**Kick-off: suction pool cleaner**

Owners of free-standing and small in-ground pools want the floor cleaned without a robot's price or a cable in the water. We will make a floor cleaner that runs only on the suction of the pool's own filter pump. Volume is 30,000 a year.

**Supply.** The pump is 375 W or more. Count on 0.35 bar of suction and 4.5 m³/h. Reach is 8 m, on standard 38 mm sectional hose, which we buy in 800 mm lengths. Its male end is 38 mm in mean diameter, tapers 1° a side and is 36 mm long; the cuff is 49.4 mm outside. The hose must not wind up as the cleaner wanders.

**Duty**
- Cover at least 2.5 m of floor a minute and take in grit of 5 mm.
- Get away from walls and ladders unaided. A bump is 10 N.
- Survive being hauled out by the hose, full of water: 60 N along the hose joint. Owners will also lift it off the floor with the pump running.
- Run 400 hours a season in chlorinated water and sun. Whatever wears out must be changed by the owner without tools.

**Size and mass.** Without hose, it fits a carton of 600 x 450 x 400 mm. With the first hose section it weighs 2 kg at most.

**Cost.** Factory cost of the cleaner with one hose section: 12 euros or less.

**Making it.** We are a plastics moulder with our own tool room. Our tools have slides and cores but cannot unscrew a moulded thread. The assembly bench has hand tools and screwdrivers, with no gluing or welding.

## Design

**What the water can do**

4.5 m³/h is 1.25 litres a second. That flow has to sweep the floor, carry 5 mm grit and move the cleaner. The obvious drive is a turbine with wheels. A 40 mm turbine whose rim runs at 1.6 m/s turns at about 760 rpm, while a 100 mm wheel at 3 m/min turns at 9.5 rpm. That is an 80:1 gear train in gritty water, and 12 euros won't pay for sealing it. A hinged flapper is cheaper, but it is a hard moving part beside 5 mm grit.

I choose a soft tube that chokes itself. Its waist is moulded as two flat lips inside a closed chamber, and the chamber is joined to the hose's suction. Suction round the tube pulls the waist open. Fast flow then lowers the pressure inside, and the lips meet. With 8 m of 38 mm hose, about 9 kg of water moves at 1.1 m/s, and checking it kicks the head along. There are no gears, and the tube is a single moulding.

The tube must lean to turn that kick into travel. Upright, it only lifts. At 45° the pull divides equally between lift and travel. Lower would push better, but the wheel that fends off walls sits 239 mm up the axis and is 320 mm across. At 30° to the floor its rim would hang 20 mm above the floor and catch on steps; at 45° it clears by about 94 mm.

**A waist that lasts a season**

The bore's girth is 79 mm throughout, so the open waist becomes a round hole of 79/π = 25 mm. At five beats a second, 400 hours is 7.2 million folds, so the fold radius decides the life. With an inner radius of 2.2 mm and a 1.6 mm wall, unfolding strains the skin by 0.8 x (1/3.0 - 1/13.3) = 21 %. A fold of 0.5 mm radius would see about 55 %. The round folds leave roughly 40 mm² open when the lips meet, which costs some kick. The tube is TPE, stripped off two cores.

Water leaves through a PP inner pipe, 22.2 mm at its narrowest. The ring gap between it and the outer pipe carries suction to the chamber: π(15.7² - 13.8²) less four fins is 160 mm².

**Sweeping without sticking**

The disc is 384 mm across, to use the carton's width, and is moulded in TPU so that it bends over steps. If its leaves sealed to the floor, 35 kPa over 0.08 m² would pin it with 2,800 N. So thirty ribs hold the leaves 1.2 mm up. That gap gives about 1,080 mm² and ten hollow pleats about 810 mm², and the pleats pass grit of about 5.5 mm. Ten 6 mm relief holes add 280 mm². About 87 % of the water therefore sweeps the floor, and some 0.4 kPa, or 34 N, holds the disc down.

The disc turns in the groove of a soft foot pad with 0.8 mm of end play. Six channels in the pad's sole, 10 mm high, give 1,700 mm². The pad is stretched over the skirt's spigot and hooks behind a square shoulder 1.8 mm deep, because a running cleaner that is lifted pulls on it with those 34 N plus the weight of disc and pad, just under 40 N in all.

**Letting the hose turn, and pulling on it**

Chamber, valve and pipes form one cartridge that turns with the hose. The 60 N pull goes from the outer pipe through two barbs into the chamber's neck: 60/(2 x 11 x 0.9) = 3 MPa of bearing. The chamber's shoulder presses sixteen 3.5 mm balls against the hand nut, under 4 N each. A plain thrust face would be cheaper, but it would drag under pull, just when the hose needs to unwind. Two HDPE bushes, far apart, take side load, and the lower one also takes push. The swivel has 1 mm of end play, because six pieces add up their tolerances there.

A threaded nut is out, since we can't unscrew a core. The nut locks with a 40° bayonet: two lugs, 11.4 mm wide on their bearing faces, that engage the neck by 1.5 mm, at 60/(2 x 11.4 x 1.5) = 1.8 MPa. Each lug clicks over a sprung pip.

**Hull, trim and materials**

The hull only has to flood, drain and look after the cartridge, so it is two 2.5 mm ASA shells on a lapped seam. Three stainless screws close it; everything else snaps, pushes on or is trapped, which suits the bench and the cost aim. A separate body tube carries the cartridge, so the pull doesn't open the seam. Its ears sit on sleeves round two of the screws, and its catches hook into the skirt. Vents let air out when the head is sunk.

In water the leaning pipe wants to tip the head. A 97 g stainless slug sits low on the side away from the lean, and 66 cm³ of foam sits high over the tube.

At 30,000 a year every plastic piece that we make is moulded to its final shape, except the foam, which is die-cut. The slug is sawn from bar. Hull, tube, nut and outer pipe are ASA, for the sun. The small snapping parts are PP and the bushes HDPE, since both stand chlorine under stress. The hidden chamber is ABS. Only hose, O-rings, screws and balls are bought. The acetal balls are the pieces that chlorine suits least; they are lightly loaded and cheap, but whether they last 400 hours in it is to be tested. If they don't, they must become glass.

The deflector wheel is PP and spins in a groove of the nut, so that it rolls along whatever it touches. Its hub is slit from both faces so that it stretches over the nut's barrel.

**Putting it together, and changing the valve**

Balls go between two clipped cage rings and lie on the chamber's shoulder. The nut goes on top, and the outer pipe latches through it. The valve with its holder and inner pipe enters from the chamber's mouth, and a split ring snaps on at the top. The skirt, lower bush and body tube snap together, go into one shell with ballast and foam, and the other shell closes over them. Then come cartridge, deflector, foot with disc, and hose.

The owner turns the nut back and lifts the cartridge out, deflector and all; the chamber is 55.4 mm across and the neck 58 mm. With the hose pulled off and the split ring thumbed off, a twist frees the holder, and valve and inner pipe slide out.

**Check against the brief**

- Supply of 0.35 bar and 4.5 m³/h: to be tested that the valve beats reliably on it.
- Speed of 2.5 m/min: to be tested. Five steps of 10 mm a second would make 3 m/min, but the step is an estimate.
- Grit of 5 mm: met at the pleats, which pass about 5.5 mm. The 1.2 mm gap between them doesn't pass it, so it is to be tested whether the turning disc brings those grains to a pleat; if not, it needs more pleats.
- Reach of 8 m: just missed at the foot's centre. Ten sections pushed together give 10 x 764 mm = 7.64 m, and the leaning pipe adds 0.39 m x cos 45° = 0.27 m, so 7.91 m. The disc's far edge gets to 8.1 m; an eleventh section would give the foot its 8 m, so the cleaner must be sold with eleven: 7.91 + 0.76 = 8.67 m.
- Hose joint: met; the outer pipe's end has the standard 38 mm mean diameter, 1° a side and 36 mm length.
- Hose not winding up: the swivel turns without end; its drag under pull is to be tested.
- Haul of 60 N: to be tested. Barbs, balls and bayonet are lightly loaded by the sums above, but the taper's grip of 130 N or more is an estimate.
- Lifting while running: just under 40 N against an estimated 55 to 70 N at the foot, to be tested. A harder jerk drags the disc off the pad's lugs, though the pad stays on. That stays open: the lugs must reach further under the disc, as far as a foot fitted by hand allows.
- Getting away from walls and ladders: to be tested.
- Bump of 10 N: to be tested. One spoke alone would see 7 N x 127 mm / 34 mm³ = 26 MPa, and the rim shares that out. The hub's slits are worse, at an estimated 29 MPa, close to PP's yield. The slits let the hub snap on, and it then stays on for good, but so little margin won't do: before release the hub must be thickened or its slits shortened, and bump and snapping-on worked out again.
- 400 hours, chlorine and sun: to be tested, the valve's folds first.
- Wearing parts changed without tools: met for valve, disc and foot pad; missed for the deflector and the swivel's bushes and balls. The deflector is snapped on for good, the lower bush sits behind the screws, and the outer pipe's barbs hold the rest. Their wear is to be tested. Deflector, upper bush and balls must be sold as a whole spare cartridge with its nut, which the owner swaps at the bayonet. Before release, the lower bush must be made to come out with it through the neck. The model has neither this change nor the eleventh hose section yet: its lower bush still sits behind the screws.
- Carton of 600 x 450 x 400 mm: met, at about 507 x 384 x 355 mm.
- Mass of 2 kg: met on an estimate of 1.66 kg with one hose section.
- No moulded threads, glue or welding: met; the nut has a bayonet, the screws form their own threads, and the rest snaps, pushes on or is trapped.
- Cost of 12 euros: not costed; material, moulding, bought parts and bench time must be added up before release. The gearless drive, snap joints and three screws serve it.

design.py (build123d, millimetres) builds the pieces and their assembly, and ends with product, the parts list, where each made piece names the folder of its shop programs. Its other words: bodies: what moves as one, the first standing still; joins: how the copies of a body hold; joints: a tree, each at 0 in the pose drawn; holds_by: the pair that keeps a setting, or hand, or load; rolls: how it runs on the floor; order: each copy with the way it comes from, and how far; show: about six seconds of the product at work; along: threaded on before the wire is fixed; limbs: a latch, tab or flap that bends as part of its piece; yearly: how many are made in a year; spec: the ratings, loads, sizes and flows of such a product; turn: leaves its place by turning. Part 1 of 2:

FILE: design.py
"""Suction pool cleaner with a diaphragm drive: head, disc, deflector and the first hose section."""

import math
from functools import cache

from build123d import *


# ---- The drive axis leans toward +x; a station is a distance along it from above the foot's centre
LEAN, AXIS_Z = 45, 40
WALL, PLAY = 2.5, 0.25
SHAPE_SINK = 0.6  # the widest line of the round bodies lies this far past the seam, for draft

# ---- Shells: x and y are the product's x and z, z points away from the seam
SPINE = [  # seam x, seam y, half depth, half width
    (-72, 38, 37, 34), (-71, 65, 37, 33), (-67, 88, 35, 31), (-58, 112, 32, 28), (-46, 133, 29, 25),
    (-30, 153, 26, 23), (-10, 171, 24, 22), (13, 186, 24, 22), (40, 200, 24, 23), (66, 210, 24, 23),
    (91, 217, 24, 23), (116, 220, 24, 22), (141, 221, 24, 21)]
BOOT_X = -8
BOOT = [(42, 73, 52), (52, 66, 48), (62, 59, 43), (72, 51, 38), (82, 42, 32), (92, 33, 24), (102, 25, 17), (112, 18, 11)]  # height, half length, half width
OVAL_OUT = (112, 11, -9, 100, 73)  # station, height above the axis, turn, half length, half height
OVAL_IN = (107, 6, 0, 67, 51)
OVAL_FLOOR = (107, 7, 0, 65, 43)
RECESS_Z = 12  # floor of the recess, beside the tube
OVAL_H, OVAL_TILT = 44, 3  # the crest leans in toward the bottom, in degrees
OVAL_WAY = [  # share of the way from OUT (0) over IN (1) to FLOOR (2), height, way the face looks, share of the lean
    (-0.12, -4, 3, 0), (-0.08, 8, 3, 0.25), (-0.04, 20, 3, 0.5), (0, 32, 10, 0.8), (0.16, 41, 45, 1), (0.5, OVAL_H, 90, 1),
    (0.84, 41, 135, 1), (1, 32, 160, 0.8), (1.5, 22, 165, 0.4), (2, RECESS_Z, 170, 0)]
CREASE_R, BLEND_R = 3, 10
DIMPLES, DIMPLE_FROM, DIMPLE_STEP, DIMPLE_OFF = 7, 77, 34, 7  # finger grips: how far along the seam, and how far beside it
DIMPLE = (14, 4, 0.6)  # half length, half width and depth, on a flat face
LIP_IN, LIP_H, LIP_PLAY = 1.35, 1.8, 0.2  # lapped seam
LIP_RUN, REBATE_RUN = (0.09, 0.94), (0.08, 0.95)  # shares of the seam's length: the lip stops short of the rebate's ends
EAR_AT, EAR_OFF, EAR_R, EAR_T = 179, 39, 6.5, 3  # two screws pass through ears of the body tube
LOW_SCREW, SCREW_D, SCREW_L = (-32, 87), 3.5, 16
WELL_D, BOSS_WALL, SCREW_HOLE, PILOT_D, PILOT_L, PILOT_BOSS_D = 7.3, 1.7, 4, 2.8, 12, 8.4
SLEEVE_D, EAR_HOLE = 6, 6.2  # the pilot bosses reach through ears and lug, and keep the screws' threads off them
VENT_D, RING_VENT_AT, SEAM_VENT = 8, 190, (120, 220)
BALLAST_D, BALLAST_L, BALLAST_AT = 22, 32, (-51.5, 63)  # keeps the nose down
CUP_WALL, CUP_Z, BALLAST_PLAY = 1.5, 8, 0.3  # the end play outlasts the saw's tolerance
FLOAT_AT, FLOAT_SIZE, FLOAT_T = (107, 33), (55, 44), 9  # keeps the body upright under water
PEG_D, PEG_STEP, PEG_UP = 9, 26, 13.6

# ---- Skirt
SKIRT = [(27, -12, 89, 74), (35, -12, 87, 72), (42, -11, 82, 66), (46, -9, 73, 56), (48, -8, 58, 41)]  # height, centre x, half length, half width
RIM_RISE_X, RIM_RISE = 15, 6  # the rim climbs toward the back from here, in degrees
SPIGOT_R, SPIGOT_Z, BEAD = 38, 12, 1  # carries the foot pad
BEAD_TOP, PAD_SEAT_R = SPIGOT_Z + 2.5, 37.2  # the pad hooks behind the bead's square shoulder, against the disc's suction
HOOD_Z, HOOD_BEVEL, ROOF_AT = 73, 7, 10  # closes the mouth off from the shells
ROOF_TOP, LUG_HEEL = ROOF_AT + WALL, 11  # the lug's gusset runs back so far from its screw
HATCH = (14, 45, 40)  # centre x, half length and half width of the opening for the tube

# ---- Body tube
BUSH_WALL = 2
TUBE_R, TUBE_AT, NECK_AT = 32.5, ROOF_TOP + BUSH_WALL, 225
TUBE_L = NECK_AT - TUBE_AT
TUBE_BORE_R, NECK_BORE_R = 30.7, 29  # at the lower end and under the bayonet
CATCH_W, CATCH_UP, CATCH_L, CATCH_BARB, CATCH_NOSE = 13, 2, 18, 1, 3.5  # two catches hook under the roof of the mouth
CUT_W = 1.5  # of the slits that free a catch, a tongue or a spring

# ---- Hand nut and its bayonet
NUT_SPIGOT, NUT_L, NUT_BORE_R = 24, 78, 25
NUT_AT = NECK_AT - NUT_SPIGOT
LOCK_R, LOCK_W, LOCK_H, LOCK_TWIST, LOCK_PLAY = 30.6, 12.6, 4, 40, 0.15  # two lugs turn into windows under the shells
CLICK_H, CLICK_BAR = 0.5, 2  # each lug clicks over a pip on a springy bar, at about 1 N m for both
WINDOW_DROP = LOCK_PLAY + CLICK_BAR + CUT_W + 1  # the neck's bore begins so far under the lugs
GROOVE_R, GROOVE_Z, GROOVE_W = 27.6, 30, 16  # under the deflector's hub
GROOVE_FLARE = 0.7  # groove and hub widen so much toward the neck, so that only the hub's top end has to stretch far
BARREL = [(28.7, GROOVE_Z + GROOVE_W), (27.4, 63), (23.4, NUT_L)]  # three points of the fluted barrel's arc
FLUTES, FLUTE_DEPTH, FLUTE_R = 10, 1.5, 14

# ---- Swivel: balls take the hose's pull, two bushes its side load and the lower bush its push
BALL_D, BALLS, RACE_R, RACE_ROUND, RACE_DEPTH = 3.5, 16, 26.2, 1.9, 0.25  # with a track in each race
CAGE_IN, CAGE_OUT, CAGE_T = 23, 28.6, 1.2
HOOK_AT, HOOK_TURN, HOOK_T, HOOK_BARB, HOOK_Z = 45, 6, 0.9, 0.5, 0.65  # the cage's clips, by angle and size
JOURNAL_BORE_R, JOURNAL_L, JOURNAL_Z, JOURNAL_BEAD = 20.2, 12, 63, 0.2  # the upper bush snaps past a bead in the nut
THRUST_DOWN, THRUST_UP = 4.5, 5.5  # the lower bush reaches so far below and above the roof's top
END_PLAY, SWIVEL_PLAY = 0.1, 1  # the swivel's end play outlasts the tolerances of six pieces

# ---- Valve cartridge
NOSE_R, SEAT_R, NOSE_L, PLUG_L, PLUG_PLAY = 19.8, 16, 12, 24.5, 0.2
BUSH_SEAT_R = NOSE_R + PLAY + BUSH_WALL + END_PLAY  # in the skirt's roof
HOLDER_AT = ROOF_TOP + THRUST_UP + SWIVEL_PLAY - NOSE_L
CLIP_W, CLIP_L, CLIP_TURN, CLIP_Z, CLIP_H, CLIP_BARB = 8, 18, 22, 4, 3, 0.9
CLIP_ROUND, GRIP_TURNS, GRIP_R, GRIP_DEPTH = 6.5, (45, 75, 105, 135), 5, 1.2  # a twist of the notched flange lifts the clips off the round barbs
O_RING_BORE, O_RING_CORD = 47, 2  # metric O-ring 47 x 2
GLAND_R, GLAND_Z, GLAND_W = 23.7, CLIP_L + 1.5, 2.7  # past the clips' slits; it squeezes the cord by a fifth
CHAMBER_AT, CHAMBER_R, CHAMBER_WALL, CHAMBER_TAPER = HOLDER_AT + NOSE_L + WALL, 27.7, 2.2, 1.6
SHOULDER_AT, LEDGE_R, CHAMBER_NECK = NUT_AT - BALL_D + 2 * RACE_DEPTH, 16.9, 38
CHAMBER_L = SHOULDER_AT - CHAMBER_AT + CHAMBER_NECK
LATCH_W, LATCH_Z, LATCH_H, LATCH_BARB = 11, 34, 3.5, 1  # two barbs of the outer pipe stand in windows of the neck, against pull and twist
TONGUE_W, TONGUE_L = 17, 26
SEAL_BORE, SEAL_CORD, SEAL_R, SEAL_W = 36, 1.5, 18.05, 2.2  # metric O-ring 36 x 1.5, squeezed by a fifth
SOCKET = [(19.25, 0), (19.3, 4), (19.8, 7), (20.1, CHAMBER_NECK - 1)]  # radius, z: wide enough above the seat for the O-ring to pass the slits untouched
VALVE_L, VALVE_LIP, VALVE_LIP_R, VALVE_END_R, VALVE_OUT_R = 146, 4.5, 18, 15.3, 17
VALVE_AT = HOLDER_AT - VALVE_LIP
COLLAR_R, COLLAR_Z, COLLAR_T = 18.4, VALVE_LIP + NOSE_L + WALL + 0.3, 2.5  # by this the inlet is pushed into the holder
VALVE = [  # along, half width, radius of the folds, half gap between the lips, wall: the bore's girth is 79 mm throughout
    (22, 12.6, 12.3, 12.3, 2), (31, 13.4, 11, 11, 2), (45, 15.3, 7.6, 7.6, 2), (59, 17.3, 4, 3.4, 1.8), (72, 18.3, 2.2, 0.6, 1.6),
    (80, 18.3, 2.2, 0.6, 1.6), (88, 18.3, 2.2, 0.6, 1.6), (101, 16.8, 5, 4.6, 2), (115, 14, 9.8, 9.8, 2.2), (129, 12.4, 12.1, 12.1, 2.2)]
WAIST_Z, LIP_SHARE = 80, 0.65  # the lips are flat over this share of the width between the folds
VALVE_FLAT, VALVE_SHUT, VALVE_LIFT = 11, -0.7, 9  # half width of the walls that move; degrees at which the lips meet, and are open
PULSE_HZ, STEP, PULSES = 5, 10, 30  # five steps of 10 mm a second make 3 m a minute; the step is an estimate
SEAL_RIBS, SEAL_STEP, SEAL_SQUEEZE = 3, 4, 0.6
VALVE_RIBS, VALVE_RIB_STEP, VALVE_RIB_T, VALVE_RIB_Z = 5, 5, 2, (88, 103, 121)
KEEPER_R, KEEPER_W, KEEPER_T, KEEPER_Z, KEEPER_SQUEEZE = 16.3, 4.5, 1.5, 138, 0.4
INNER_R, INNER_WALL, INNER_WAIST_R, INNER_BEAD, INNER_RIB = 13.8, 1.4, 11.1, 0.5, 0.9
INNER_AT = VALVE_AT + VALVE_L - 14
FINS, FIN_T, FIN_R, FIN_L, FIN_PLAY = 4, 2, 19.5, 16, 0.6  # they stop the inner pipe under the chamber's ledge, and centre it in the outer pipe
FIN_TOP = SHOULDER_AT - WALL - FIN_PLAY - INNER_AT
LOCATOR_H, LOCATOR_R, LOCATOR_SPLIT = 6, 18.2, 6
LOCATOR_BORE_R, LOCATOR_PADS, LOCATOR_PAD_W = 16.5, 6, 2  # 220 mm2 stay open between the pads, to fill the chamber in 0.05 s

# ---- Outer pipe
PIPE_R, PIPE_AT = 20, SHOULDER_AT
PIPE_BORE_R, PIPE_WAIST_R, PIPE_WAIST_AT = LEDGE_R, 15.7, 326  # the bore narrows from both ends
FLANGE_AT, FLANGE_R, FLARE_R = 384, 25.3, 4
SPIRALS, SPIRAL_AT, SPIRAL_TURN, SPIRAL_LEAD, SPIRAL_W, SPIRAL_DEPTH = 3, 281, 75, 96, 1.6, 0.25

# ---- Push-fit joint of 38 mm (1.5 inch) sectional pool hose, on the outer pipe and on the hose's far end
JOINT_D, JOINT_TAPER, SPIGOT_L, SPIGOT_BORE_R = 38, 1, 36, 16.6  # the diameter holds half way along the male end
SERRATIONS, SERRATION_STEP, CUFF_STRETCH = 3, 10, 0.4  # low barbs stretch the cuff's radius by so much
PIPE_SERRATIONS = 1  # on the rigid pipe one barb grips as three do on the hose's soft end, so the cuff goes on and off by hand

HOSE_AT, HOSE_L, HOSE_WALL, HOSE_BORE = FLANGE_AT + WALL, 800, 0.7, 38
CUFF_L, CUFF_R, CUFF_TAPER = 44, 24.7, 0.8
RIB_R, RIB_PITCH, RIB_ROUND = 24.8, 7, 2.3
HOSE_BEND_R, BENT_RIBS = 290, 22
HOSE_BENT = BENT_RIBS * RIB_PITCH
HOSE_TAIL = HOSE_L - CUFF_L - 2 - HOSE_BENT - SPIGOT_L
LOCATOR_AT = HOSE_AT + SPIGOT_L  # the locating ring lies on the outer pipe's end, inside the cuff
INNER_L = LOCATOR_AT + LOCATOR_H + 3.5 - INNER_AT

# ---- Deflector
HUB_IN, HUB_OUT, HUB_H = GROOVE_R + 0.3, 31, GROOVE_W - 0.6  # the barrel overhangs the top of the hub's bore by 0.8 mm
WHEEL_AT, WHEEL_TURN = NUT_AT + GROOVE_Z + HUB_H / 2 - 0.03, 30  # its weight lays it on the groove's lower flank
SLIT_W, SLIT_DEPTH, SLIT_TURN = 3.8, 10, 8.5
RIM_IN, RIM_OUT, RIM_H, RIM_BEAD = 155, 158.5, 8.5, 1.6
SPOKES, SPOKE_W, SPOKE_H, SPOKE_DRAFT, ROOT_R = 5, 4.4, 7, 3, 2.5
FORK_AT, FORK_TURN, FORK_R = 100, 26, 24

# ---- Foot pad
PAD_LUGS, PAD_LUG, PAD_CHANNEL_H = 6, (12, 9), 10  # the channels between the lugs give the water 1700 mm2
PAD_MOUTH_R, PAD_GROOVE_R, PAD_R, PAD_STRETCH = 33, 41, 48, 0.5  # drawn as moulded; the spigot stretches its radius by PAD_STRETCH
PAD_GROOVE_Z, PAD_GROOVE_W, PAD_H = PAD_CHANNEL_H + 0.5, 5, 18.5

# ---- Disc: a shallow cone, whose leaves stand just clear of the floor on ribs
DISC_R, DISC_T, DISC_TURN, LOBES, LOBE_R = 192, 2.8, -125, 10, 93
UPTURN_W, UPTURN_H = 12, 4.5
DISC_HOLE_R, DISC_HUB_R, DISC_CONE_R, DISC_FLAT_R, DISC_STEP = PAD_GROOVE_R + PAD_STRETCH + 0.7, 80, 116, 166, 0.8
DISC_HUB_Z, DISC_HUB_T = PAD_GROOVE_Z + 0.4, 4.2  # the thick inner edge, which runs in the pad's groove
DISC_CONE_Z, DISC_GAP = 6, 1.2  # of the underside; gap and pleats let the water in along the floor through 1900 mm2
RUNNERS, RUNNER_T, RUNNER_RUN = 30, 1.6, (90, 104, 168, 173)  # ribs under the leaves: radii of their ramps and soles
RELIEF_D, RELIEF_AT = 6, 57  # holes under the skirt; at 4.5 m3/h, 0.4 kPa or 34 N hold the disc down
FOLD_FROM, FOLD_TO, FOLD_H, FOLD_TOP, FOLD_BASE, FOLD_WALL, FOLD_SHARE = 118, 183, 15, 8.5, 14, 1.8, 0.7
VEIN_TO, VEIN_W, VEIN_H = 183, 1.8, 0.9
TWIGS, TWIG_L, TWIG_TURN = (94, 123, 146, 169), 14, 45
DROPS, DROP_TURN, DROP_SLANT, DROP_H = [(102, 5, 3.5), (127, 7.5, 5), (154, 10, 6.5)], 10, 30, 1.8  # radius, half length, half width

UP = (Align.CENTER, Align.CENTER, Align.MIN)
OUTWARD = (Align.MIN, Align.CENTER)
ALONG = Vector(math.cos(math.radians(LEAN)), 0, math.sin(math.radians(LEAN)))
DRIVE = Plane((0, 0, AXIS_Z), x_dir=(0, 1, 0), z_dir=ALONG)
SIDE = Pos(0, AXIS_Z) * Rot(0, 0, LEAN)  # stations and heights above the axis, in a shell
SCREWS = [(SIDE * Pos(EAR_AT, off)).position for off in (EAR_OFF, -EAR_OFF)] + [Vector(LOW_SCREW)]
PEGS = [(side * PEG_STEP / 2, PEG_UP) for side in (-1, 1)]
SCREW_SEAT = EAR_T / 2 + WALL
RIM_PLANE = Plane(Pos(RIM_RISE_X, 0, SKIRT[0][0]) * Rot(0, -RIM_RISE, 0))


def station(s):
    return DRIVE.location * Pos(0, 0, s)


def slope(degrees):
    return math.tan(math.radians(degrees))


def polar(r, degrees):
    return Vector(r, 0).rotate(Axis.Z, degrees)


def between(a, b, k):
    return [p + (q - p) * k for p, q in zip(a, b)]


def profile(*points, plane=Plane.XZ):
    """A closed outline of straight lines; as (radius, z) it is a section to revolve."""
    with BuildSketch(plane) as sketch:
        with BuildLine():
            Polyline(*points, close=True)
        make_face()
    return sketch.sketch


def faired(rows, rounds=2):
    """Rows of a loft with their corners cut, so that the surface runs smoothly between them."""
    for _ in range(rounds):
        rows = [rows[0], *(between(a, b, k) for a, b in zip(rows, rows[1:]) for k in (0.25, 0.75)), rows[-1]]
    return rows


def oval_section(place, a, b):
    """An oval of half axes a and b, as a closed spline that starts at +x."""
    points = [(a * p.X, b * p.Y) for p in (polar(1, k * 22.5) for k in range(16))]
    return Plane(place) * Face(Wire([Edge.make_spline([Vector(p) for p in points], periodic=True, parameters=list(range(17)))]))


def arch_section(place, a, b):
    """The upper half of an oval of half axes a and b, with a keel under it that the seam cuts away."""
    points = [Vector(a * p.X, b * p.Y) for p in (polar(1, k * 22.5) for k in range(9))]
    ends = [Vector(0, way * b * math.pi / 8) for way in (1, -1)]
    arch = Edge.make_spline(points, ends, parameters=list(range(9)), scale=False)
    return Plane(place) * Face(Wire([arch, *Wire.make_polygon([points[-1], (0, -b), points[0]], close=False).edges()]))


def dome(inset=0.0):
    """The skirt's outer body, or with an inset the room under it."""
    rows = []
    for k, (z, x, a, b) in enumerate(SKIRT):
        inward = polar(inset, 90 * k / (len(SKIRT) - 1))
        rows.append((z - inward.Y - (inset > 0 and k == 0), x, a - inward.X, b - inward.X))
    with BuildPart() as body:
        loft([oval_section(Pos(x, 0, z), a, b) for z, x, a, b in rows])
    return body.part


def spine(wall):
    """The rounded back, from the front of the skirt to the neck."""
    sections, deeper = [], 0.7 * wall  # the room inside widens on past the seam, to the end of the lip
    for k, (x, y, deep, wide) in enumerate(SPINE):
        before, after = SPINE[max(k - 1, 0)], SPINE[min(k + 1, len(SPINE) - 1)]
        along = (Vector(after[:2]) - Vector(before[:2])).normalized()
        inward = Vector(along.Y, -along.X)
        place = Plane(Vector(x, y, -SHAPE_SINK - deeper) + inward * deep, x_dir=inward, z_dir=-along).location
        sections.append(arch_section(place, deep - wall, wide - wall + deeper))
    with BuildPart() as body:
        loft(sections)
    return body.part


def boot(wall):
    """The low cone with which the shells stand on the skirt."""
    with BuildPart() as body:
        loft([arch_section(Pos(BOOT_X, y, -SHAPE_SINK - 0.8 * wall) * Rot(90, 0, 0), a - 1.2 * wall, b - 0.3 * wall) for y, a, b in BOOT])
    return body.part


def oval(wall):
    """The side oval: up its outer wall, over its round crest and down into the recess."""
    rows = []
    for across, z, facing, share in OVAL_WAY:
        ring = between(OVAL_OUT, OVAL_IN, across) if across <= 1 else between(OVAL_IN, OVAL_FLOOR, across - 1)
        inward = polar(wall, facing)
        rows.append((*ring[:3], ring[3] - inward.X, ring[4] - inward.X, z - inward.Y, OVAL_TILT * share))
    rows[-1] = (*rows[-1][:5], RECESS_Z - wall, 0)
    with BuildPart() as body:
        loft([oval_section(SIDE * Pos(s, up, z) * Rot(tilt, 0, turn), a, b) for s, up, turn, a, b, z, tilt in faired(rows)])
    return body.part


def crest_prism():
    """All that lies inside the oval's crest, where spine and boot have no place."""
    s, up, turn, a, b = between(OVAL_OUT, OVAL_IN, 0.5)
    with BuildPart() as room:
        with BuildSketch(Plane(SIDE * Pos(s, up) * Rot(0, 0, turn))):
            Ellipse(a, b)
        extrude(amount=2 * OVAL_H, both=True)
    return room.part


@cache
def hollow():
    """The room inside spine, boot and oval."""
    with BuildPart() as room:
        add(spine(WALL))
        add(boot(WALL))
        add(crest_prism(), mode=Mode.SUBTRACT)
        add(oval(WALL))
    return room.part


def skirt_room():
    """What the skirt takes from a shell."""
    return Plane.XZ.location.inverse() * Pos(0, 0, END_PLAY) * dome()


def tube_room():
    """What the body tube takes from a shell."""
    with BuildPart() as room:
        with Locations(SIDE * Pos(ROOF_TOP, 0) * Rot(0, 90, 0)):
            Cylinder(TUBE_R + END_PLAY, TUBE_L + 20, align=UP)
    return room.part


def seam_vent():
    """Lets the air out of the spine when the head is sunk."""
    with BuildPart() as room:
        with BuildSketch(Plane((*SEAM_VENT, -LIP_H), x_dir=(0, 0, 1), z_dir=(0, 1, 0))):
            SlotCenterToCenter(2 * LIP_H, VENT_D)
        extrude(amount=6, both=True)
    return room.part


def well(floor, wall=0.0):
    """A screw well from its floor outward, or with a wall the boss round it."""
    with BuildPart() as body:
        with Locations((0, 0, floor)):
            Cone(WELL_D / 2 + wall, WELL_D / 2 + wall + 50 * slope(1), 50, align=UP)
    return body.part


def droplet(a, b, high):
    """A low oval cap, a long and b wide to each side."""
    r = (b**2 + high**2) / (2 * high)
    with BuildPart() as drop:
        with BuildSketch(Plane.XZ.shift_origin((0, 0, high - r))):
            Ellipse(a * r / b, r)
            split(bisect_by=Plane.XZ)
        revolve(axis=Axis((0, 0, high - r), (1, 0, 0)))
        split(bisect_by=Plane.XY.offset(-1))
    return drop.part


def dimples():
    """The row of oval hollows beside the seam."""
    back, seam, hollows = spine(0), Edge.make_spline([Vector(x, y, DIMPLE_OFF) for x, y, _, _ in SPINE]), []
    for k in range(DIMPLES):
        share = (DIMPLE_FROM + k * DIMPLE_STEP) / seam.length
        along = seam % share
        point, normal = back.find_intersection_points(Axis(seam @ share, (along.Y, -along.X, 0)))[0]
        hollows.append(Plane(point, x_dir=along - normal * along.dot(normal), z_dir=-normal) * droplet(*DIMPLE))
    return hollows


@cache
def skin():
    """The outside of one shell: the spine blends into the boot, and both into the oval."""
    bottom = Plane((0, BOOT[0][0] + 1, 0), z_dir=(0, 1, 0))
    with BuildPart() as body:
        add(spine(0))
        add(boot(0))
        add(crest_prism(), mode=Mode.SUBTRACT)
        split(bisect_by=Plane.XY)
        split(bisect_by=bottom)
        flanks = body.faces().filter_by(GeomType.BSPLINE).sort_by(SortBy.AREA)[-2:]
        fillet([edge for edge in flanks[0].edges() if edge in flanks[1].edges()], BLEND_R)
        add(oval(0).split(Plane.XY).split(bottom))
        add(tube_room(), mode=Mode.SUBTRACT)
        *flanks, side = body.faces().filter_by(GeomType.BSPLINE).sort_by(SortBy.AREA)
        fillet([edge for edge in side.edges() if any(edge in flank.edges() for flank in flanks)], CREASE_R)
        add(dimples(), mode=Mode.SUBTRACT)
    return body.part


def seam_faces():
    """The faces in which the shells meet, one above the body tube and one below it."""
    return [face for face in skin().faces().filter_by(Plane.XY) if abs(face.center().Z) < WALL]


def seam_band(inset, shares):
    """Strips of the seam faces along the spine and along the oval's back, inset from the outside."""
    start, stop = shares
    with BuildSketch() as band:
        for seam in seam_faces():
            edge = max(seam.edges(), key=lambda edge: abs((SIDE.inverse() * Pos(edge @ 0.5)).position.Y) * edge.length)
            way = [start + (stop - start) * k / 24 for k in range(25)]
            way = way if (edge @ 0).Y < (edge @ 1).Y else [1 - t for t in way]
            across = [(edge % t).cross(Vector(0, 0, 1)) for t in way]
            inward = math.copysign(1, across[12].dot(seam.center() - edge @ 0.5))
            with BuildLine():
                sides = [Spline(*[edge @ t + n * inward * d for t, n in zip(way, across)]) for d in (inset, inset + WALL)]
                for end in (0, 1):
                    Line(sides[0] @ end, sides[1] @ end)
            make_face()
    return band.sketch


def lip():
    return extrude(seam_band(LIP_IN, LIP_RUN), LIP_H, dir=(0, 0, -1), mode=Mode.PRIVATE)


def rebate():
    return extrude(seam_band(LIP_IN - LIP_PLAY, REBATE_RUN), LIP_H + LIP_PLAY, dir=(0, 0, 1), mode=Mode.PRIVATE)


def well_floor(lipped):
    return SCREW_SEAT if lipped else EAR_T / 2 + PILOT_L


def ring_vent():
    """Lets the air out of the top of the oval."""
    with BuildPart() as room:
        with Locations(SIDE * Pos(RING_VENT_AT, 0, TUBE_R + 2)):
            Cone(VENT_D / 2, VENT_D / 2 + 15 * slope(2), 15, align=UP)
    return room.part


@cache
def shell_room(lipped):
    """The hollow of a shell, with its screw bosses, the ballast's cup and the float's pegs standing in it."""
    cup_r = BALLAST_D / 2 + PLAY
    with BuildPart() as cup:
        with Locations((*BALLAST_AT, CUP_Z)):
            Cone(cup_r + CUP_WALL, cup_r + CUP_WALL + 40 * slope(0.6), 40, align=UP)
            Cone(cup_r + 0.1, cup_r + 0.1 - 40 * slope(0.6), 40, align=UP, mode=Mode.SUBTRACT)
        with BuildSketch(Plane((*BALLAST_AT, BALLAST_L / 2 + BALLAST_PLAY))):
            Rectangle(2 * cup_r + CUP_WALL, CUP_WALL)
        extrude(amount=25, taper=-0.6)
    with BuildPart() as posts:
        with Locations(*SCREWS):
            add(well(well_floor(lipped) - WALL, BOSS_WALL))
            if not lipped:
                with Locations((0, 0, EAR_T / 2)):
                    Cone(PILOT_BOSS_D / 2, PILOT_BOSS_D / 2 + PILOT_L * slope(0.6), PILOT_L, align=UP)
        with Locations(*[SIDE * Pos(*FLOAT_AT) * Pos(*peg, 1) for peg in PEGS]):
            Cone(PEG_D / 2 - 0.15, PEG_D / 2, RECESS_Z, align=UP)
            Cone(PEG_D / 2 - CUP_WALL, PEG_D / 2 - CUP_WALL - 0.15, RECESS_Z, align=UP, mode=Mode.SUBTRACT)
    with BuildPart() as room:
        add(hollow())
        add([cup.part, posts.part], mode=Mode.SUBTRACT)
    return room.part


def sleeves():
    """The ends of the pilot bosses, which stand past the seam."""
    r, end = SLEEVE_D / 2, END_PLAY - EAR_T / 2
    with BuildPart() as posts:
        with Locations(*SCREWS):
            add(revolve(profile((0, end), (r - 0.4, end), (r - 0.03, end + 0.5), (r, EAR_T / 2), (0, EAR_T / 2)), Axis.Z, mode=Mode.PRIVATE))
    return posts.part


def screw_holes(lipped):
    depth = well_floor(lipped) + EAR_T
    with BuildPart() as holes:
        with Locations(*SCREWS):
            add(well(well_floor(lipped)))
            if lipped:
                Cylinder(SCREW_HOLE / 2, depth, align=UP)
            else:
                with Locations((0, 0, -EAR_T / 2)):
                    Cone(PILOT_D / 2 - 0.05, PILOT_D / 2 + 0.1, depth, align=UP)
    return holes.part


def shell(lipped):
    """A half of the body. The lipped half takes the screws' heads, the other their threads."""
    with BuildPart() as part:
        add(skin())
        if lipped:
            add(lip())
        else:
            add(rebate(), mode=Mode.SUBTRACT)
        add(shell_room(lipped), mode=Mode.SUBTRACT)
        if not lipped:
            add(sleeves())
        for opening in (screw_holes(lipped), skirt_room(), seam_vent(), ring_vent()):
            add(opening, mode=Mode.SUBTRACT)
    return part.part


def make_left_shell():
    return shell(lipped=True)


def make_right_shell():
    # The left shell's mirror image, with pilot holes under its wells
    with BuildPart() as part:
        add(mirror(shell(lipped=False), Plane.XY, mode=Mode.PRIVATE))
    return part.part


def mouth_room(wall=0.0):
    """The water's room above the foot, under its sloping roof; with a wall."""
    bore, ceiling = SPIGOT_R - 2.2 + wall, HOOD_Z - WALL + wall
    with BuildPart() as room:
        revolve(profile((0, 0), (bore, 0), (bore - 0.65, HOOD_Z - HOOD_BEVEL - 0.7), (bore - 3.4, ceiling), (0, ceiling)), Axis.Z)
        split(bisect_by=DRIVE.offset(ROOF_AT + wall), keep=Keep.BOTTOM)
    return room.part


def catch_slots():
    """Two slots in the roof of the mouth, with room for the body tube's catches to spring inward."""
    top, bottom = (station(ROOF_AT) * Pos(0, CATCH_UP + CATCH_W / 2)).position, (station(ROOF_TOP) * Pos(0, CATCH_UP - CATCH_W / 2)).position
    with BuildPart() as slots:
        with BuildSketch():
            with Locations(Pos(top.X - END_PLAY, catch_room()), Pos(top.X - END_PLAY, -TUBE_R)):
                Rectangle(bottom.X - top.X + 2 * END_PLAY, TUBE_R - catch_room(), align=Align.MIN)
        extrude(amount=HOOD_Z)
        split(bisect_by=DRIVE.offset(ROOF_AT - 0.5))
    return slots.part


def catch_room():
    """How near a catch comes to the axis while it springs in."""
    return math.sqrt(TUBE_BORE_R**2 - (CATCH_UP + CATCH_W / 2) ** 2) - CATCH_BARB - END_PLAY


def make_skirt():
    """The dome under the shells. In it lies the mouth, whose roof seats the thrust bush and takes the body tube's catches."""
    top, (x, z) = SKIRT[-1][0], LOW_SCREW
    with BuildPart() as mouth:
        revolve(profile((0, SPIGOT_Z), (SPIGOT_R, SPIGOT_Z), (SPIGOT_R + BEAD, SPIGOT_Z + 1.5), (SPIGOT_R + BEAD, BEAD_TOP),
                        (PAD_SEAT_R, BEAD_TOP + 0.06), (PAD_SEAT_R, PAD_H), (SPIGOT_R + BEAD, PAD_H + 0.3), (SPIGOT_R + BEAD + 0.35, top - 1.5),
                        (SPIGOT_R + 0.35, top - 1), (SPIGOT_R - 0.1, HOOD_Z - HOOD_BEVEL), (SPIGOT_R - 4, HOOD_Z), (0, HOOD_Z)), Axis.Z)
        split(bisect_by=DRIVE.offset(ROOF_TOP), keep=Keep.BOTTOM)
    with BuildPart() as lug:  # a gusset from the dome up to the lowest screw
        with BuildSketch(Plane.XZ):
            Polygon((x - EAR_R - 1, top - 1), (x + LUG_HEEL, top - 1), (x + LUG_HEEL, HOOD_Z - 1), (x + EAR_R, z), (x - EAR_R, z), align=None)
            with Locations(LOW_SCREW):
                Circle(EAR_R)
                Circle(EAR_HOLE / 2, mode=Mode.SUBTRACT)
        extrude(amount=EAR_T, both=True)
        with BuildSketch(Plane.YZ):
            with Locations((0, z)):
                Trapezoid(EAR_T - 0.15 + 2 * (z - top + 1) * slope(0.6), 2 * (z - top + 1), 89.4)
        extrude(amount=SPIGOT_R + EAR_R, both=True, mode=Mode.INTERSECT)
    with BuildPart() as part:
        add(dome())
        add(dome(WALL), mode=Mode.SUBTRACT)
        split(bisect_by=RIM_PLANE)
        add(hatch(), mode=Mode.SUBTRACT)
        add(mouth.part)
        add(lug.part)
        add(mouth_room(), mode=Mode.SUBTRACT)
        add(catch_slots(), mode=Mode.SUBTRACT)
        bore = profile((0, -WALL - 1), (BUSH_SEAT_R - 0.05, -WALL - 1), (BUSH_SEAT_R, -0.6), (BUSH_SEAT_R + 1.2, 0.6), (0, 0.6))
        add(station(ROOF_TOP) * revolve(bore, Axis.Z, mode=Mode.PRIVATE), mode=Mode.SUBTRACT)
    return part.part


def hatch():
    """The opening in the skirt's top, behind the roof of the mouth."""
    x, a, b = HATCH
    with BuildPart() as room:
        for z, grow in ((0, 0), (HOOD_Z, HOOD_Z * slope(1))):
            with BuildSketch(Plane((x, 0, z))):
                Ellipse(a + grow, b + grow)
        loft()
        split(bisect_by=DRIVE.offset(ROOF_TOP))
    return room.part


def neck_bore(z):
    """The radius of the body tube's neck, so far above the hand nut's lower face."""
    return NECK_BORE_R + (z + WINDOW_DROP) * slope(0.55)


def tube_bore(past=20):
    """The room in the body tube, with the two grooves down which the nut's lugs enter; it runs on past both ends."""
    lug_z = NUT_AT - TUBE_AT
    floor, waist, mouth = lug_z - LOCK_PLAY, lug_z - WINDOW_DROP, neck_bore(NUT_SPIGOT)
    flare = (TUBE_BORE_R - NECK_BORE_R) / waist
    with BuildPart() as grooves:
        with BuildSketch(Plane.XY.offset(floor)):
            Circle(LOCK_R + LOCK_PLAY)
            Rectangle(2 * TUBE_R, LOCK_W + 2 * PLAY, rotation=LOCK_TWIST / 2, mode=Mode.INTERSECT)
        extrude(amount=TUBE_L + past - floor, taper=-0.55)
    with BuildPart() as room:
        revolve(profile((0, -past), (TUBE_BORE_R + past * flare, -past), (NECK_BORE_R, waist), (mouth, TUBE_L - 0.6), (mouth + 0.6, TUBE_L),
                        (mouth + 0.6, TUBE_L + past), (0, TUBE_L + past)), Axis.Z)
        add(grooves.part)
    return room.part


def bayonet_window():
    """The window in which a lug of the nut turns, with the pip in its sill and the slit that makes the sill a spring."""
    corner = math.degrees(math.asin(LOCK_W / 2 / LOCK_R))
    half, pip = polar(LOCK_R, LOCK_TWIST / 2 + corner).Y + END_PLAY, polar(NECK_BORE_R, corner - LOCK_TWIST / 2).Y + 0.2
    sill, head = -LOCK_PLAY, LOCK_H + LOCK_PLAY
    with BuildPart() as room:
        with BuildSketch(Plane.YZ):
            Polygon((-half, sill), (pip, sill), (pip + 0.9, CLICK_H), (pip + 1.5, CLICK_H), (pip + 3.3, sill), (half, sill), (half, head), (-half, head),
                    align=None)
            with Locations((0, sill - CLICK_BAR - CUT_W / 2)):
                SlotOverall(2 * half + CUT_W, CUT_W)
        extrude(amount=TUBE_R + 1)
    return room.part


def make_body_tube():
    """Houses the valve cartridge; it shows in the ovals and as the neck."""
    stem, grip = TUBE_R - END_PLAY, ROOF_AT - TUBE_AT - END_PLAY
    barb, tip = TUBE_R + CATCH_BARB, grip - CATCH_NOSE
    with BuildPart() as part:
        revolve(profile((0, 0), (TUBE_R - 0.05, 0), (TUBE_R, TUBE_L - 0.5), (TUBE_R - 0.5, TUBE_L), (0, TUBE_L)), Axis.Z)
        for side in (1, -1):  # ears and catches
            with BuildSketch(Plane((0, 0, EAR_AT - TUBE_AT), x_dir=(0, side, 0), z_dir=(1, 0, 0))):
                with Locations((EAR_OFF, 0)):
                    Circle(EAR_R)
                    Rectangle(EAR_OFF - TUBE_R + 1, 2 * EAR_R, align=(Align.MAX, Align.CENTER))
                    Circle(EAR_HOLE / 2, mode=Mode.SUBTRACT)
            extrude(amount=EAR_T / 2, both=True)
            catch = [(NECK_BORE_R, 0), (stem, 0), (stem, grip), (barb, grip), (barb, grip - 0.6), (stem - 0.5, tip), (NECK_BORE_R, tip)]
            extrude(profile(*[(side * r, z) for r, z in catch], plane=Plane.XZ.offset(-CATCH_UP)), CATCH_W / 2, both=True)
        add(tube_bore(), mode=Mode.SUBTRACT)
        with BuildSketch(Plane.YZ):
            with Locations(*[(CATCH_UP + side * (CATCH_W + CUT_W) / 2, 0) for side in (1, -1)]):
                SlotOverall(2 * CATCH_L, CUT_W, rotation=90)
        extrude(amount=barb, both=True, mode=Mode.SUBTRACT)
        with Locations(*[Pos(0, 0, NUT_AT - TUBE_AT) * Rot(0, 0, turn) for turn in (0, 180)]):
            add(bayonet_window(), mode=Mode.SUBTRACT)
    return part.part


def make_thrust_bush():
    """Lies between the skirt's roof and the body tube and pilots both. The cartridge's nose turns in it, and rests on it when the hose pushes."""
    bore, pilot = NOSE_R + PLAY, TUBE_BORE_R - 2 * END_PLAY
    out = bore + BUSH_WALL
    with BuildPart() as part:
        revolve(profile((bore + 0.1, -THRUST_DOWN), (out - 0.6, -THRUST_DOWN), (out - 0.04, 0.6 - THRUST_DOWN), (out, 0), (TUBE_R - END_PLAY, 0),
                        (TUBE_R - END_PLAY - 0.05, BUSH_WALL), (pilot, BUSH_WALL), (pilot - 0.05, THRUST_UP - 0.6), (pilot - 0.6, THRUST_UP),
                        (pilot - 1.6, THRUST_UP), (pilot - 1.7, BUSH_WALL), (out + 0.7, BUSH_WALL), (out + 0.6, THRUST_UP), (bore + 0.6, THRUST_UP),
                        (bore, THRUST_UP - 0.6)), Axis.Z)
        with BuildSketch():  # the tube's catches stand in two notches, and keep it from turning
            with Locations(*[(side * (catch_room() - 1.3 + TUBE_R), CATCH_UP) for side in (1, -1)]):
                Rectangle(2 * TUBE_R, CATCH_W + 2 * END_PLAY)
        extrude(amount=THRUST_UP, taper=-1, mode=Mode.SUBTRACT)
    return part.part


def make_ballast():
    with BuildPart() as part:
        Cylinder(BALLAST_D / 2, BALLAST_L)
    return part.part


def make_float():
    with BuildPart() as part:
        with BuildSketch():
            Ellipse(*FLOAT_SIZE)
            split(bisect_by=Plane.ZX)
            with Locations(*PEGS):
                Circle(PEG_D / 2, mode=Mode.SUBTRACT)
        extrude(amount=FLOAT_T)
    return part.part


def make_foot_pad():
    """Stretched over the skirt's spigot. The disc turns between its lip and its lugs, and water enters between the lugs."""
    groove_top, hook = PAD_GROOVE_Z + PAD_GROOVE_W, BEAD_TOP + PLAY
    grip, recess = PAD_SEAT_R - PAD_STRETCH, SPIGOT_R + BEAD - PAD_STRETCH
    with BuildPart() as part:
        revolve(profile((PAD_MOUTH_R, PAD_CHANNEL_H), (PAD_GROOVE_R, PAD_CHANNEL_H), (PAD_GROOVE_R, groove_top), (PAD_R, groove_top),
                        (PAD_R, groove_top + 1), (PAD_R - 1, PAD_H), (grip + 1.5, PAD_H), (grip, PAD_H - 1.3), (grip, hook),
                        (recess, hook), (recess, SPIGOT_Z), (PAD_MOUTH_R, SPIGOT_Z)), Axis.Z)
        with BuildSketch():
            with PolarLocations(PAD_R, PAD_LUGS):
                Ellipse(*PAD_LUG)
            Circle(PAD_R - 0.5, mode=Mode.INTERSECT)
        extrude(amount=PAD_GROOVE_Z)
        with BuildSketch():  # the lugs are cored out from the sole
            with PolarLocations(PAD_R - 5.7, PAD_LUGS):
                Ellipse(3, 5)
        extrude(amount=PAD_GROOVE_Z - WALL, mode=Mode.SUBTRACT)
    return part.part


def disc_faces():
    """The straight runs of the disc's top face, as (radius, z) at both ends: the inner cone, the leaves' slope and their flat."""
    crown, flat = DISC_CONE_Z + DISC_T, DISC_GAP + DISC_T
    return [((DISC_HUB_R + 1.5, DISC_HUB_Z + DISC_HUB_T - DISC_STEP), (DISC_CONE_R - 1.5, crown + DISC_STEP)),
            ((DISC_CONE_R, crown), (DISC_FLAT_R, flat)), ((DISC_FLAT_R, flat), (VEIN_TO, flat))]


def on_disc(r):
    """The place on the disc's top face at a radius, tilted where that is a cone."""
    (r0, z0), (r1, z1) = next(run for run in disc_faces() if r <= run[1][0])
    fall = (z0 - z1) / (r1 - r0)
    return Pos(r, 0, z1 + (r1 - r) * fall) * Rot(0, math.degrees(math.atan(fall)), 0)


def vein(start, end):
    """A length of a leaf's midrib with the twigs that branch from it."""
    with BuildPart() as body:
        with BuildSketch(Plane(on_disc(end) * Pos(-end, 0, -1))):
            with Locations((start, 0)):
                Rectangle(end - start, VEIN_W, align=OUTWARD)
            with Locations(*[Pos(r, 0) * Rot(0, 0, side * TWIG_TURN) for r in TWIGS if start < r < end for side in (1, -1)]):
                Rectangle(TWIG_L, VEIN_W - 0.4, align=OUTWARD)
        extrude(amount=1 + VEIN_H)
    return body.part


def fold(wall):
    """The pleat between two lobes, or less its wall the tunnel under it, which leads into the hollow under the disc."""
    start = (on_disc(FOLD_FROM).position.Z + 0.1, FOLD_SHARE)
    with BuildPart() as body:
        for r in (FOLD_FROM + wall, DISC_FLAT_R + 1, FOLD_TO + wall):
            height, share = between(start, (FOLD_H, 1), (r - FOLD_FROM) / (FOLD_TO - FOLD_FROM))
            top, base = share * FOLD_TOP / 2 - wall, share * FOLD_BASE / 2 - wall
            low = on_disc(min(r, VEIN_TO)).position.Z - DISC_T + (-0.5 if wall else 1)
            add(profile((-base, low), (base, low), (top, height - wall), (-top, height - wall), plane=Plane.YZ.offset(r)).face())
        loft(ruled=True)
    return body.part


def make_disc():
    """Ten leaves with upturned rims, pleats between them, veins on all and droplets on every second, and ribs underneath."""
    lobe_at, rim_z = DISC_R - LOBE_R, UPTURN_H + DISC_T - 0.5
    hub_top, (inner, leaves, _) = DISC_HUB_Z + DISC_HUB_T, disc_faces()
    lobe = profile((0, 0), (LOBE_R - UPTURN_W, 0), (LOBE_R, UPTURN_H), (LOBE_R - 0.6, rim_z), (0, rim_z))
    with BuildPart() as part:
        with Locations((0, 0, DISC_GAP)):
            with PolarLocations(lobe_at, LOBES):
                add(revolve(lobe, Axis.Z, mode=Mode.PRIVATE), rotation=(0, 0, 180))
            Cylinder(DISC_CONE_R, rim_z, align=UP)
        with Locations((0, 0, DISC_GAP + DISC_T)):
            with PolarLocations(lobe_at, LOBES):
                Cone(LOBE_R - UPTURN_W - 0.5, LOBE_R - 1.5, rim_z - DISC_T, align=UP, rotation=(0, 0, 180), mode=Mode.SUBTRACT)
            Cylinder(DISC_CONE_R, rim_z, align=UP, mode=Mode.SUBTRACT)
        revolve(profile((DISC_HOLE_R, hub_top), (DISC_HUB_R, hub_top), *inner, *leaves, (DISC_FLAT_R, DISC_GAP + 1), (DISC_HOLE_R, DISC_GAP + 1)), Axis.Z)
        with PolarLocations(0, LOBES):
            add([vein(start - 0.5, end) for (start, _), (end, _) in disc_faces()])
        with PolarLocations(0, LOBES // 2):
            add([Rot(0, 0, side * DROP_TURN) * on_disc(r) * Rot(0, 0, side * DROP_SLANT) * droplet(a, b, DROP_H) for r, a, b in DROPS for side in (1, -1)])
        with PolarLocations(0, LOBES, 180 / LOBES):
            add(fold(0))
            add(fold(FOLD_WALL), mode=Mode.SUBTRACT)
        revolve(disc_room(), Axis.Z, mode=Mode.SUBTRACT)
        with PolarLocations(0, RUNNERS):
            add(runner())
        with BuildSketch(Plane.XY.offset(hub_top)):
            with PolarLocations(RELIEF_AT, LOBES):
                Circle(RELIEF_D / 2)
        extrude(amount=-DISC_HUB_T - 1, taper=2, mode=Mode.SUBTRACT)
    return part.part


def runner():
    """One of the ribs on which the leaves stand, so that suction can't pull them flat and shut the water's way."""
    start, heel, toe, end = RUNNER_RUN
    back = [(r, on_disc(r).position.Z - 2) for r in (end, DISC_FLAT_R, DISC_CONE_R, start)]
    return extrude(profile((heel, 0), (toe, 0), *back), RUNNER_T / 2, both=True, mode=Mode.PRIVATE)


def disc_room():
    """The hole, and the hollow under the disc."""
    return profile((0, 0), (DISC_FLAT_R, 0), (DISC_FLAT_R, DISC_GAP), (DISC_CONE_R - 1, DISC_CONE_Z), (DISC_HUB_R - 1, DISC_HUB_Z),
                   (DISC_HOLE_R + 0.6, DISC_HUB_Z), (DISC_HOLE_R, DISC_HUB_Z + 0.6), (DISC_HOLE_R, PAD_H), (0, PAD_H))


def make_valve_holder():
    """Closes the chamber and seats the diaphragm's inlet; its nose runs in the thrust bush."""
    plate, plug_r = NOSE_L + WALL, CHAMBER_R - CHAMBER_WALL - PLUG_PLAY
    gland, end, land = plate + GLAND_Z, plate + PLUG_L, plug_r - 0.18
    with BuildPart() as barb:
        with Locations((plug_r + CLIP_BARB - CLIP_ROUND, 0, plate + CLIP_Z)):
            add(revolve(profile((0, 0), (CLIP_ROUND, 0), (CLIP_ROUND, 0.6), (CLIP_ROUND - CLIP_BARB - 0.5, CLIP_H + 0.5), (0, CLIP_H + 0.5)),
                        Axis.Z, mode=Mode.PRIVATE), rotation=(0, 0, 180))
        split(bisect_by=Plane.YZ.offset(plug_r - 1.5))
    with BuildPart() as part:
        revolve(profile((SEAT_R + 0.3, 0), (NOSE_R - 0.6, 0), (NOSE_R - 0.1, 0.8), (NOSE_R + 0.05, NOSE_L), (CHAMBER_R, NOSE_L), (CHAMBER_R, plate),
                        (plug_r, plate), (land, gland - 0.1), (GLAND_R, gland), (GLAND_R, gland + GLAND_W), (land, gland + GLAND_W + 0.1),
                        (land - 0.05, end - 0.6), (land - 0.6, end), (GLAND_R - 1.3, end), (GLAND_R - 1.55, plate),
                        (SEAT_R + 1.2, plate), (SEAT_R + 0.08, plate - 2), (SEAT_R - 0.05, 0.3)), Axis.Z)
        notch = profile((plug_r - 0.25, NOSE_L), (CHAMBER_R + 1, NOSE_L), (CHAMBER_R + 1, plate + CLIP_Z), (plug_r - 0.1, plate + CLIP_Z))
        for turn in (0, 180):
            revolve(Rot(0, 0, turn - CLIP_TURN / 2) * notch, Axis.Z, CLIP_TURN, mode=Mode.SUBTRACT)
            add(barb.part, rotation=(0, 0, turn))
        with BuildSketch(Plane.XY.offset(NOSE_L)):
            with Locations(*[polar(CHAMBER_R - GRIP_DEPTH + GRIP_R, side * turn) for turn in GRIP_TURNS for side in (1, -1)]):
                Circle(GRIP_R)
        extrude(amount=WALL, mode=Mode.SUBTRACT)
    return part.part


def make_o_ring():
    with BuildPart() as part:
        Torus((O_RING_BORE + O_RING_CORD) / 2, O_RING_CORD / 2)
    return part.part


def make_pipe_seal():
    with BuildPart() as part:
        Torus((SEAL_BORE + SEAL_CORD) / 2, SEAL_CORD / 2)
    return part.part


def make_valve_chamber():
    """The water-filled bell round the diaphragm. Its shoulder is the lower race of the thrust bearing, and its neck latches on the outer pipe."""
    bore, top = CHAMBER_R - CHAMBER_WALL, SHOULDER_AT - CHAMBER_AT
    with BuildPart() as part:
        revolve(profile((bore + 0.5, 0), (CHAMBER_R, 0), (CHAMBER_R - CHAMBER_TAPER, top - 4), (CHAMBER_R, top - 2), (CHAMBER_R, top),
                        (PIPE_R + 2.7, top), (PIPE_R + 2.3, CHAMBER_L), (PIPE_R + 0.8, CHAMBER_L), *[(r, top + z) for r, z in reversed(SOCKET)],
                        (LEDGE_R, top), (LEDGE_R + 0.1, top - WALL), (bore - CHAMBER_TAPER, top - WALL), (bore, 0.5)), Axis.Z)
        with Locations((0, 0, top - RACE_DEPTH + RACE_ROUND)):
            Torus(RACE_R, RACE_ROUND, mode=Mode.SUBTRACT)
        with BuildSketch(Plane.YZ):  # two clips at the mouth and two at the neck, each a tongue with a window
            with Locations((0, CLIP_Z - PLUG_PLAY)):
                Rectangle(CLIP_W + 0.8, CLIP_H + 0.5, align=(Align.CENTER, Align.MIN))
            with GridLocations(CLIP_W + 7, 0, 2, 1):
                SlotOverall(2 * CLIP_L, CUT_W, rotation=90)
            with Locations((0, top + LATCH_Z + END_PLAY)):
                Rectangle(LATCH_W + 2 * END_PLAY, LATCH_H + 0.5, align=(Align.CENTER, Align.MAX))
            with Locations((0, CHAMBER_L)):
                with GridLocations(TONGUE_W + CUT_W, 0, 2, 1):
                    SlotOverall(2 * TONGUE_L, CUT_W, rotation=90)
        extrude(amount=CHAMBER_R, both=True, mode=Mode.SUBTRACT)
    return part.part


def valve_section(centre, fold_r, gap):
    """Two round folds, each so far from the middle, and two lips between them, as one closed spline."""
    with BuildLine() as upper:
        CenterArc((centre, 0), fold_r, 0, 90)
        Spline((centre, fold_r), (LIP_SHARE * centre, gap), tangents=((-1, 0), (-1, 0)))
        Line((LIP_SHARE * centre, gap), (-LIP_SHARE * centre, gap))
        Spline((-LIP_SHARE * centre, gap), (-centre, fold_r), tangents=((-1, 0), (-1, 0)))
        CenterArc((-centre, 0), fold_r, 90, 90)
    points = [upper.wire() @ (k / 24) * side for side in (1, -1) for k in range(24)]
    return Face(Wire([Edge.make_spline(points, periodic=True, parameters=list(range(49)))]))


def valve_body(share):
    """The diaphragm's bore between its round ends, grown by a share of its wall."""
    with BuildPart() as body:
        loft([Pos(0, 0, z) * valve_section(half - fold_r, fold_r + share * wall, gap + share * wall) for z, half, fold_r, gap, wall in faired(VALVE)])
    return body.part

def make_diaphragm():
    """The tube valve: suction round it pulls the flat waist open, fast flow through it draws the lips together.
    Its inlet snaps into the holder like a grommet, with a coned lip."""
    (start, inlet_r, *_), (end, outlet_r, _, _, wall) = VALVE[0], VALVE[-1]
    seat, crest = INNER_AT - VALVE_AT, SEAT_R + SEAL_SQUEEZE
    foot, knee, peak = VALVE_RIB_Z
    ribs = [point for k in range(SEAL_RIBS) for z in [VALVE_LIP + 2.5 + k * SEAL_STEP]
            for point in ((VALVE_END_R, z - 1.3), (crest, z - 0.4), (crest, z + 0.4), (VALVE_END_R, z + 1.3))]
    with BuildPart() as part:
        add(valve_body(1))
        for k in range(VALVE_RIBS):  # these keep the waist from being sucked into the pipe
            x = (k - (VALVE_RIBS - 1) / 2) * VALVE_RIB_STEP
            high = math.sqrt((outlet_r + wall) ** 2 - x**2)
            rib = profile((0, foot), (high - 2, knee), (high - 0.5, peak), (0, end - 2), (0.5 - high, peak), (2 - high, knee), plane=Plane.YZ.offset(x))
            extrude(rib, VALVE_RIB_T / 2, both=True)
        add(valve_body(0), mode=Mode.SUBTRACT)
        revolve(profile((inlet_r + 1.2, 0), (VALVE_END_R, 0), (VALVE_LIP_R, VALVE_LIP - 0.7), (VALVE_LIP_R, VALVE_LIP), (VALVE_END_R, VALVE_LIP),
                        *ribs, (VALVE_END_R, COLLAR_Z), (COLLAR_R, COLLAR_Z), (COLLAR_R, COLLAR_Z + COLLAR_T), (VALVE_END_R, start),
                        (inlet_r + 0.2, start), (inlet_r + 0.2, 1.5)), Axis.Z)
        revolve(profile((outlet_r + 0.2, end), (VALVE_OUT_R - 2, end), (VALVE_OUT_R, seat), (VALVE_OUT_R, KEEPER_Z), (KEEPER_R, KEEPER_Z),
                        (KEEPER_R, KEEPER_Z + KEEPER_W), (VALVE_OUT_R, KEEPER_Z + KEEPER_W), (VALVE_OUT_R - 1.2, VALVE_L), (INNER_R + 0.6, VALVE_L),
                        (INNER_R, VALVE_L - 1), (INNER_R, seat + 3.4), (INNER_R + INNER_BEAD, seat + 3), (INNER_R + INNER_BEAD, seat + 2), (INNER_R, seat),
                        (outlet_r + 0.2, seat)), Axis.Z)
    return part.part


def make_retaining_ring():
    """Lies in the diaphragm's groove, behind the bead of the inner pipe."""
    bore, out = KEEPER_R - KEEPER_SQUEEZE, KEEPER_R + KEEPER_T
    with BuildPart() as part:
        revolve(profile((bore + 0.4, 0), (out, 0), (out - 0.1, KEEPER_W), (bore + 0.4, KEEPER_W), (bore + 0.05, KEEPER_W - 0.5), (bore, 0.5)), Axis.Z)
    return part.part


def make_inner_pipe():
    """Leads the water from the diaphragm to the hose. Fins stop and centre it, and the rib at its top catches on the locating ring."""
    waist, catch = PIPE_WAIST_AT - INNER_AT, LOCATOR_AT + LOCATOR_H + END_PLAY - INNER_AT
    bead, rib, bore, root, guide = INNER_R + INNER_BEAD, INNER_R + INNER_RIB, INNER_R - INNER_WALL, INNER_R - 0.5, PIPE_WAIST_R - PLAY
    with BuildPart() as fins:
        revolve(profile((root, FIN_TOP - FIN_L), (FIN_R, FIN_TOP - 4), (FIN_R, FIN_TOP), (root, FIN_TOP)), Axis.Z)
        revolve(profile((root, waist - FIN_L), (guide, waist - 4), (guide, waist + 4), (root, waist + FIN_L)), Axis.Z)
        with BuildSketch():
            with PolarLocations(INNER_R + 2, FINS):
                Trapezoid(FIN_T + 0.2, 2 * (FIN_R - INNER_R), 89, rotation=-90)
        extrude(amount=INNER_L, mode=Mode.INTERSECT)
    with BuildPart() as part:
        revolve(profile((bore, 0), (INNER_R, 0), (bead, 2), (bead, 3), (INNER_R, 3.4), (INNER_R, catch), (rib, catch), (rib, catch + 0.6),
                        (INNER_R - 0.3, INNER_L), (bore, INNER_L), (INNER_WAIST_R, INNER_L / 2)), Axis.Z)
        add(fins.part)
    return part.part


def make_locating_ring():
    """A split ring that snaps under the inner pipe's rib, in the open; the hose's cuff then keeps it shut.
    Suction reaches the chamber between its pads. With it thumbed off, valve and inner pipe slide out of the chamber's mouth."""
    with BuildPart() as part:
        revolve(profile((LOCATOR_BORE_R, 0), (LOCATOR_R, 0), (LOCATOR_R - 0.1, LOCATOR_H - 0.6), (LOCATOR_R - 0.6, LOCATOR_H),
                        (LOCATOR_BORE_R + 0.1, LOCATOR_H)), Axis.Z)
        with BuildSketch():
            with PolarLocations(INNER_R - 1, LOCATOR_PADS, 180 / LOCATOR_PADS):
                Rectangle(LOCATOR_BORE_R - INNER_R + 1.5, LOCATOR_PAD_W, align=OUTWARD)
        extrude(amount=LOCATOR_H, taper=0.6)
        revolve(profile((0, 0), (INNER_R + 0.2, 0), (INNER_R + 0.1, 0.4), (INNER_R + 0.1, LOCATOR_H), (0, LOCATOR_H)), Axis.Z, mode=Mode.SUBTRACT)
        with BuildSketch():
            Rectangle(2 * LOCATOR_R, LOCATOR_SPLIT, align=OUTWARD)
        extrude(amount=LOCATOR_H, taper=-1, mode=Mode.SUBTRACT)
    return part.part


def cuff_bore(z):
    """The radius of the hose joint's taper, so far in from the cuff's mouth."""
    return JOINT_D / 2 + (SPIGOT_L / 2 - z) * slope(JOINT_TAPER)


def male_end(root, serrations):
    """The (radius, z) outline of a hose joint's male end, from its root over barbs and tip into its bore."""
    barbs = [point for k in range(serrations) for z in [(SPIGOT_L - SERRATIONS * SERRATION_STEP) + k * SERRATION_STEP]
             for point in ((cuff_bore(z), z), (cuff_bore(z) + CUFF_STRETCH, z + 0.1), (cuff_bore(z) + CUFF_STRETCH, z + 1), (cuff_bore(z + 4), z + 4))]
    tip = [(cuff_bore(SPIGOT_L - 1), SPIGOT_L - 1), (cuff_bore(SPIGOT_L) - 0.5, SPIGOT_L), (SPIGOT_BORE_R, SPIGOT_L)]
    return [(r, root + z) for r, z in ((cuff_bore(0), 0), *barbs, *tip)]


def make_outer_pipe():
    """Latches in the chamber's neck, turns in the hand nut's bush and takes the hose."""
    flange, cuff, barb = FLANGE_AT - PIPE_AT, HOSE_AT - PIPE_AT, PIPE_R + LATCH_BARB
    pilot = [(r - END_PLAY, z + 0.5) for r, z in SOCKET[1:]]
    with BuildPart() as barbs:
        revolve(profile((PIPE_R - 1, LATCH_Z - LATCH_H), (PIPE_R - 0.2, LATCH_Z - LATCH_H), (barb, LATCH_Z - 0.6), (barb, LATCH_Z),
                        (PIPE_R - 1, LATCH_Z)), Axis.Z)
        Box(4 * PIPE_R, LATCH_W, LATCH_Z, align=UP, mode=Mode.INTERSECT)
    with BuildPart() as part:
        with BuildSketch(Plane.XZ) as section:
            add(profile((PIPE_BORE_R, 0), (SEAL_R - 0.3, 0), (SEAL_R, 0.3), (SEAL_R, SEAL_W), (SOCKET[0][0] - END_PLAY, SEAL_W), *pilot,
                        (PIPE_R, flange), (FLANGE_R - 0.5, flange + 0.4), (FLANGE_R, flange + 1), (FLANGE_R, cuff - 0.2), *male_end(cuff, PIPE_SERRATIONS),
                        (PIPE_WAIST_R, PIPE_WAIST_AT - PIPE_AT), plane=Plane.XY))
            fillet(section.vertices().sort_by_distance((PIPE_R, flange))[0], FLARE_R)
        revolve(axis=Axis.Z)
        add(barbs.part)
        with PolarLocations(0, SPIRALS, SPIRAL_TURN):
            add(spiral(SPIRAL_AT - PIPE_AT, flange - FLARE_R - 1), mode=Mode.SUBTRACT)
    return part.part


def spiral(low, high):
    """One of the shallow left-hand grooves round the outer pipe."""
    with BuildPart() as groove:
        with BuildLine() as path:
            Helix(SPIRAL_LEAD, high - low - SPIRAL_W, PIPE_R, (0, 0, low + SPIRAL_W / 2), lefthand=True)
        z = low + SPIRAL_W / 2
        section = profile((PIPE_R - SPIRAL_DEPTH, z), (PIPE_R + SPIRAL_DEPTH, z - SPIRAL_W), (PIPE_R + SPIRAL_DEPTH, z + SPIRAL_W))
        sweep(section, path.line, is_frenet=True)
    return groove.part


def round_cage(turn, width, *points):
    """A piece of a ring from its (radius, z) outline, width degrees wide, at a turn and opposite it."""
    return [revolve(Rot(0, 0, turn + half - width / 2) * profile(*points), Axis.Z, width, mode=Mode.PRIVATE) for half in (0, 180)]


def make_cage_ring():
    """Half of the ball cage. Two clip together face to face: the hooks of each catch on the ledges of the other."""
    stem, ledge = CAGE_IN + HOOK_T, 0.15 - HOOK_Z
    with BuildPart() as part:
        revolve(profile((CAGE_IN, 0), (CAGE_OUT, 0), (CAGE_OUT - 0.1, -CAGE_T), (CAGE_IN + 0.1, -CAGE_T)), Axis.Z)
        with PolarLocations(RACE_R, BALLS, 180 / BALLS):
            Cone(BALL_D / 2 - 0.2, BALL_D / 2 + 0.25, CAGE_T, align=(Align.CENTER, Align.CENTER, Align.MAX), mode=Mode.SUBTRACT)
        add(round_cage(HOOK_AT, HOOK_TURN, (stem, 0), (stem + 1, 0), (stem + 1, -CAGE_T), (stem, -CAGE_T)), mode=Mode.SUBTRACT)
        add(round_cage(HOOK_AT, HOOK_TURN, (CAGE_IN, 0), (stem, 0), (stem, HOOK_Z), (stem + HOOK_BARB, HOOK_Z), (stem + HOOK_BARB, HOOK_Z + 0.2),
                       (stem + 0.1, CAGE_T), (CAGE_IN, CAGE_T)))
        add(round_cage(-HOOK_AT, HOOK_TURN + 1.5, (CAGE_IN - 1, 0), (stem + 0.1, 0), (stem + 0.1, ledge), (stem + HOOK_BARB + 0.3, ledge),
                       (stem + HOOK_BARB + 0.3, -CAGE_T), (CAGE_IN - 1, -CAGE_T)), mode=Mode.SUBTRACT)
    return part.part


def make_ball():
    with BuildPart() as part:
        Sphere(BALL_D / 2)
    return part.part
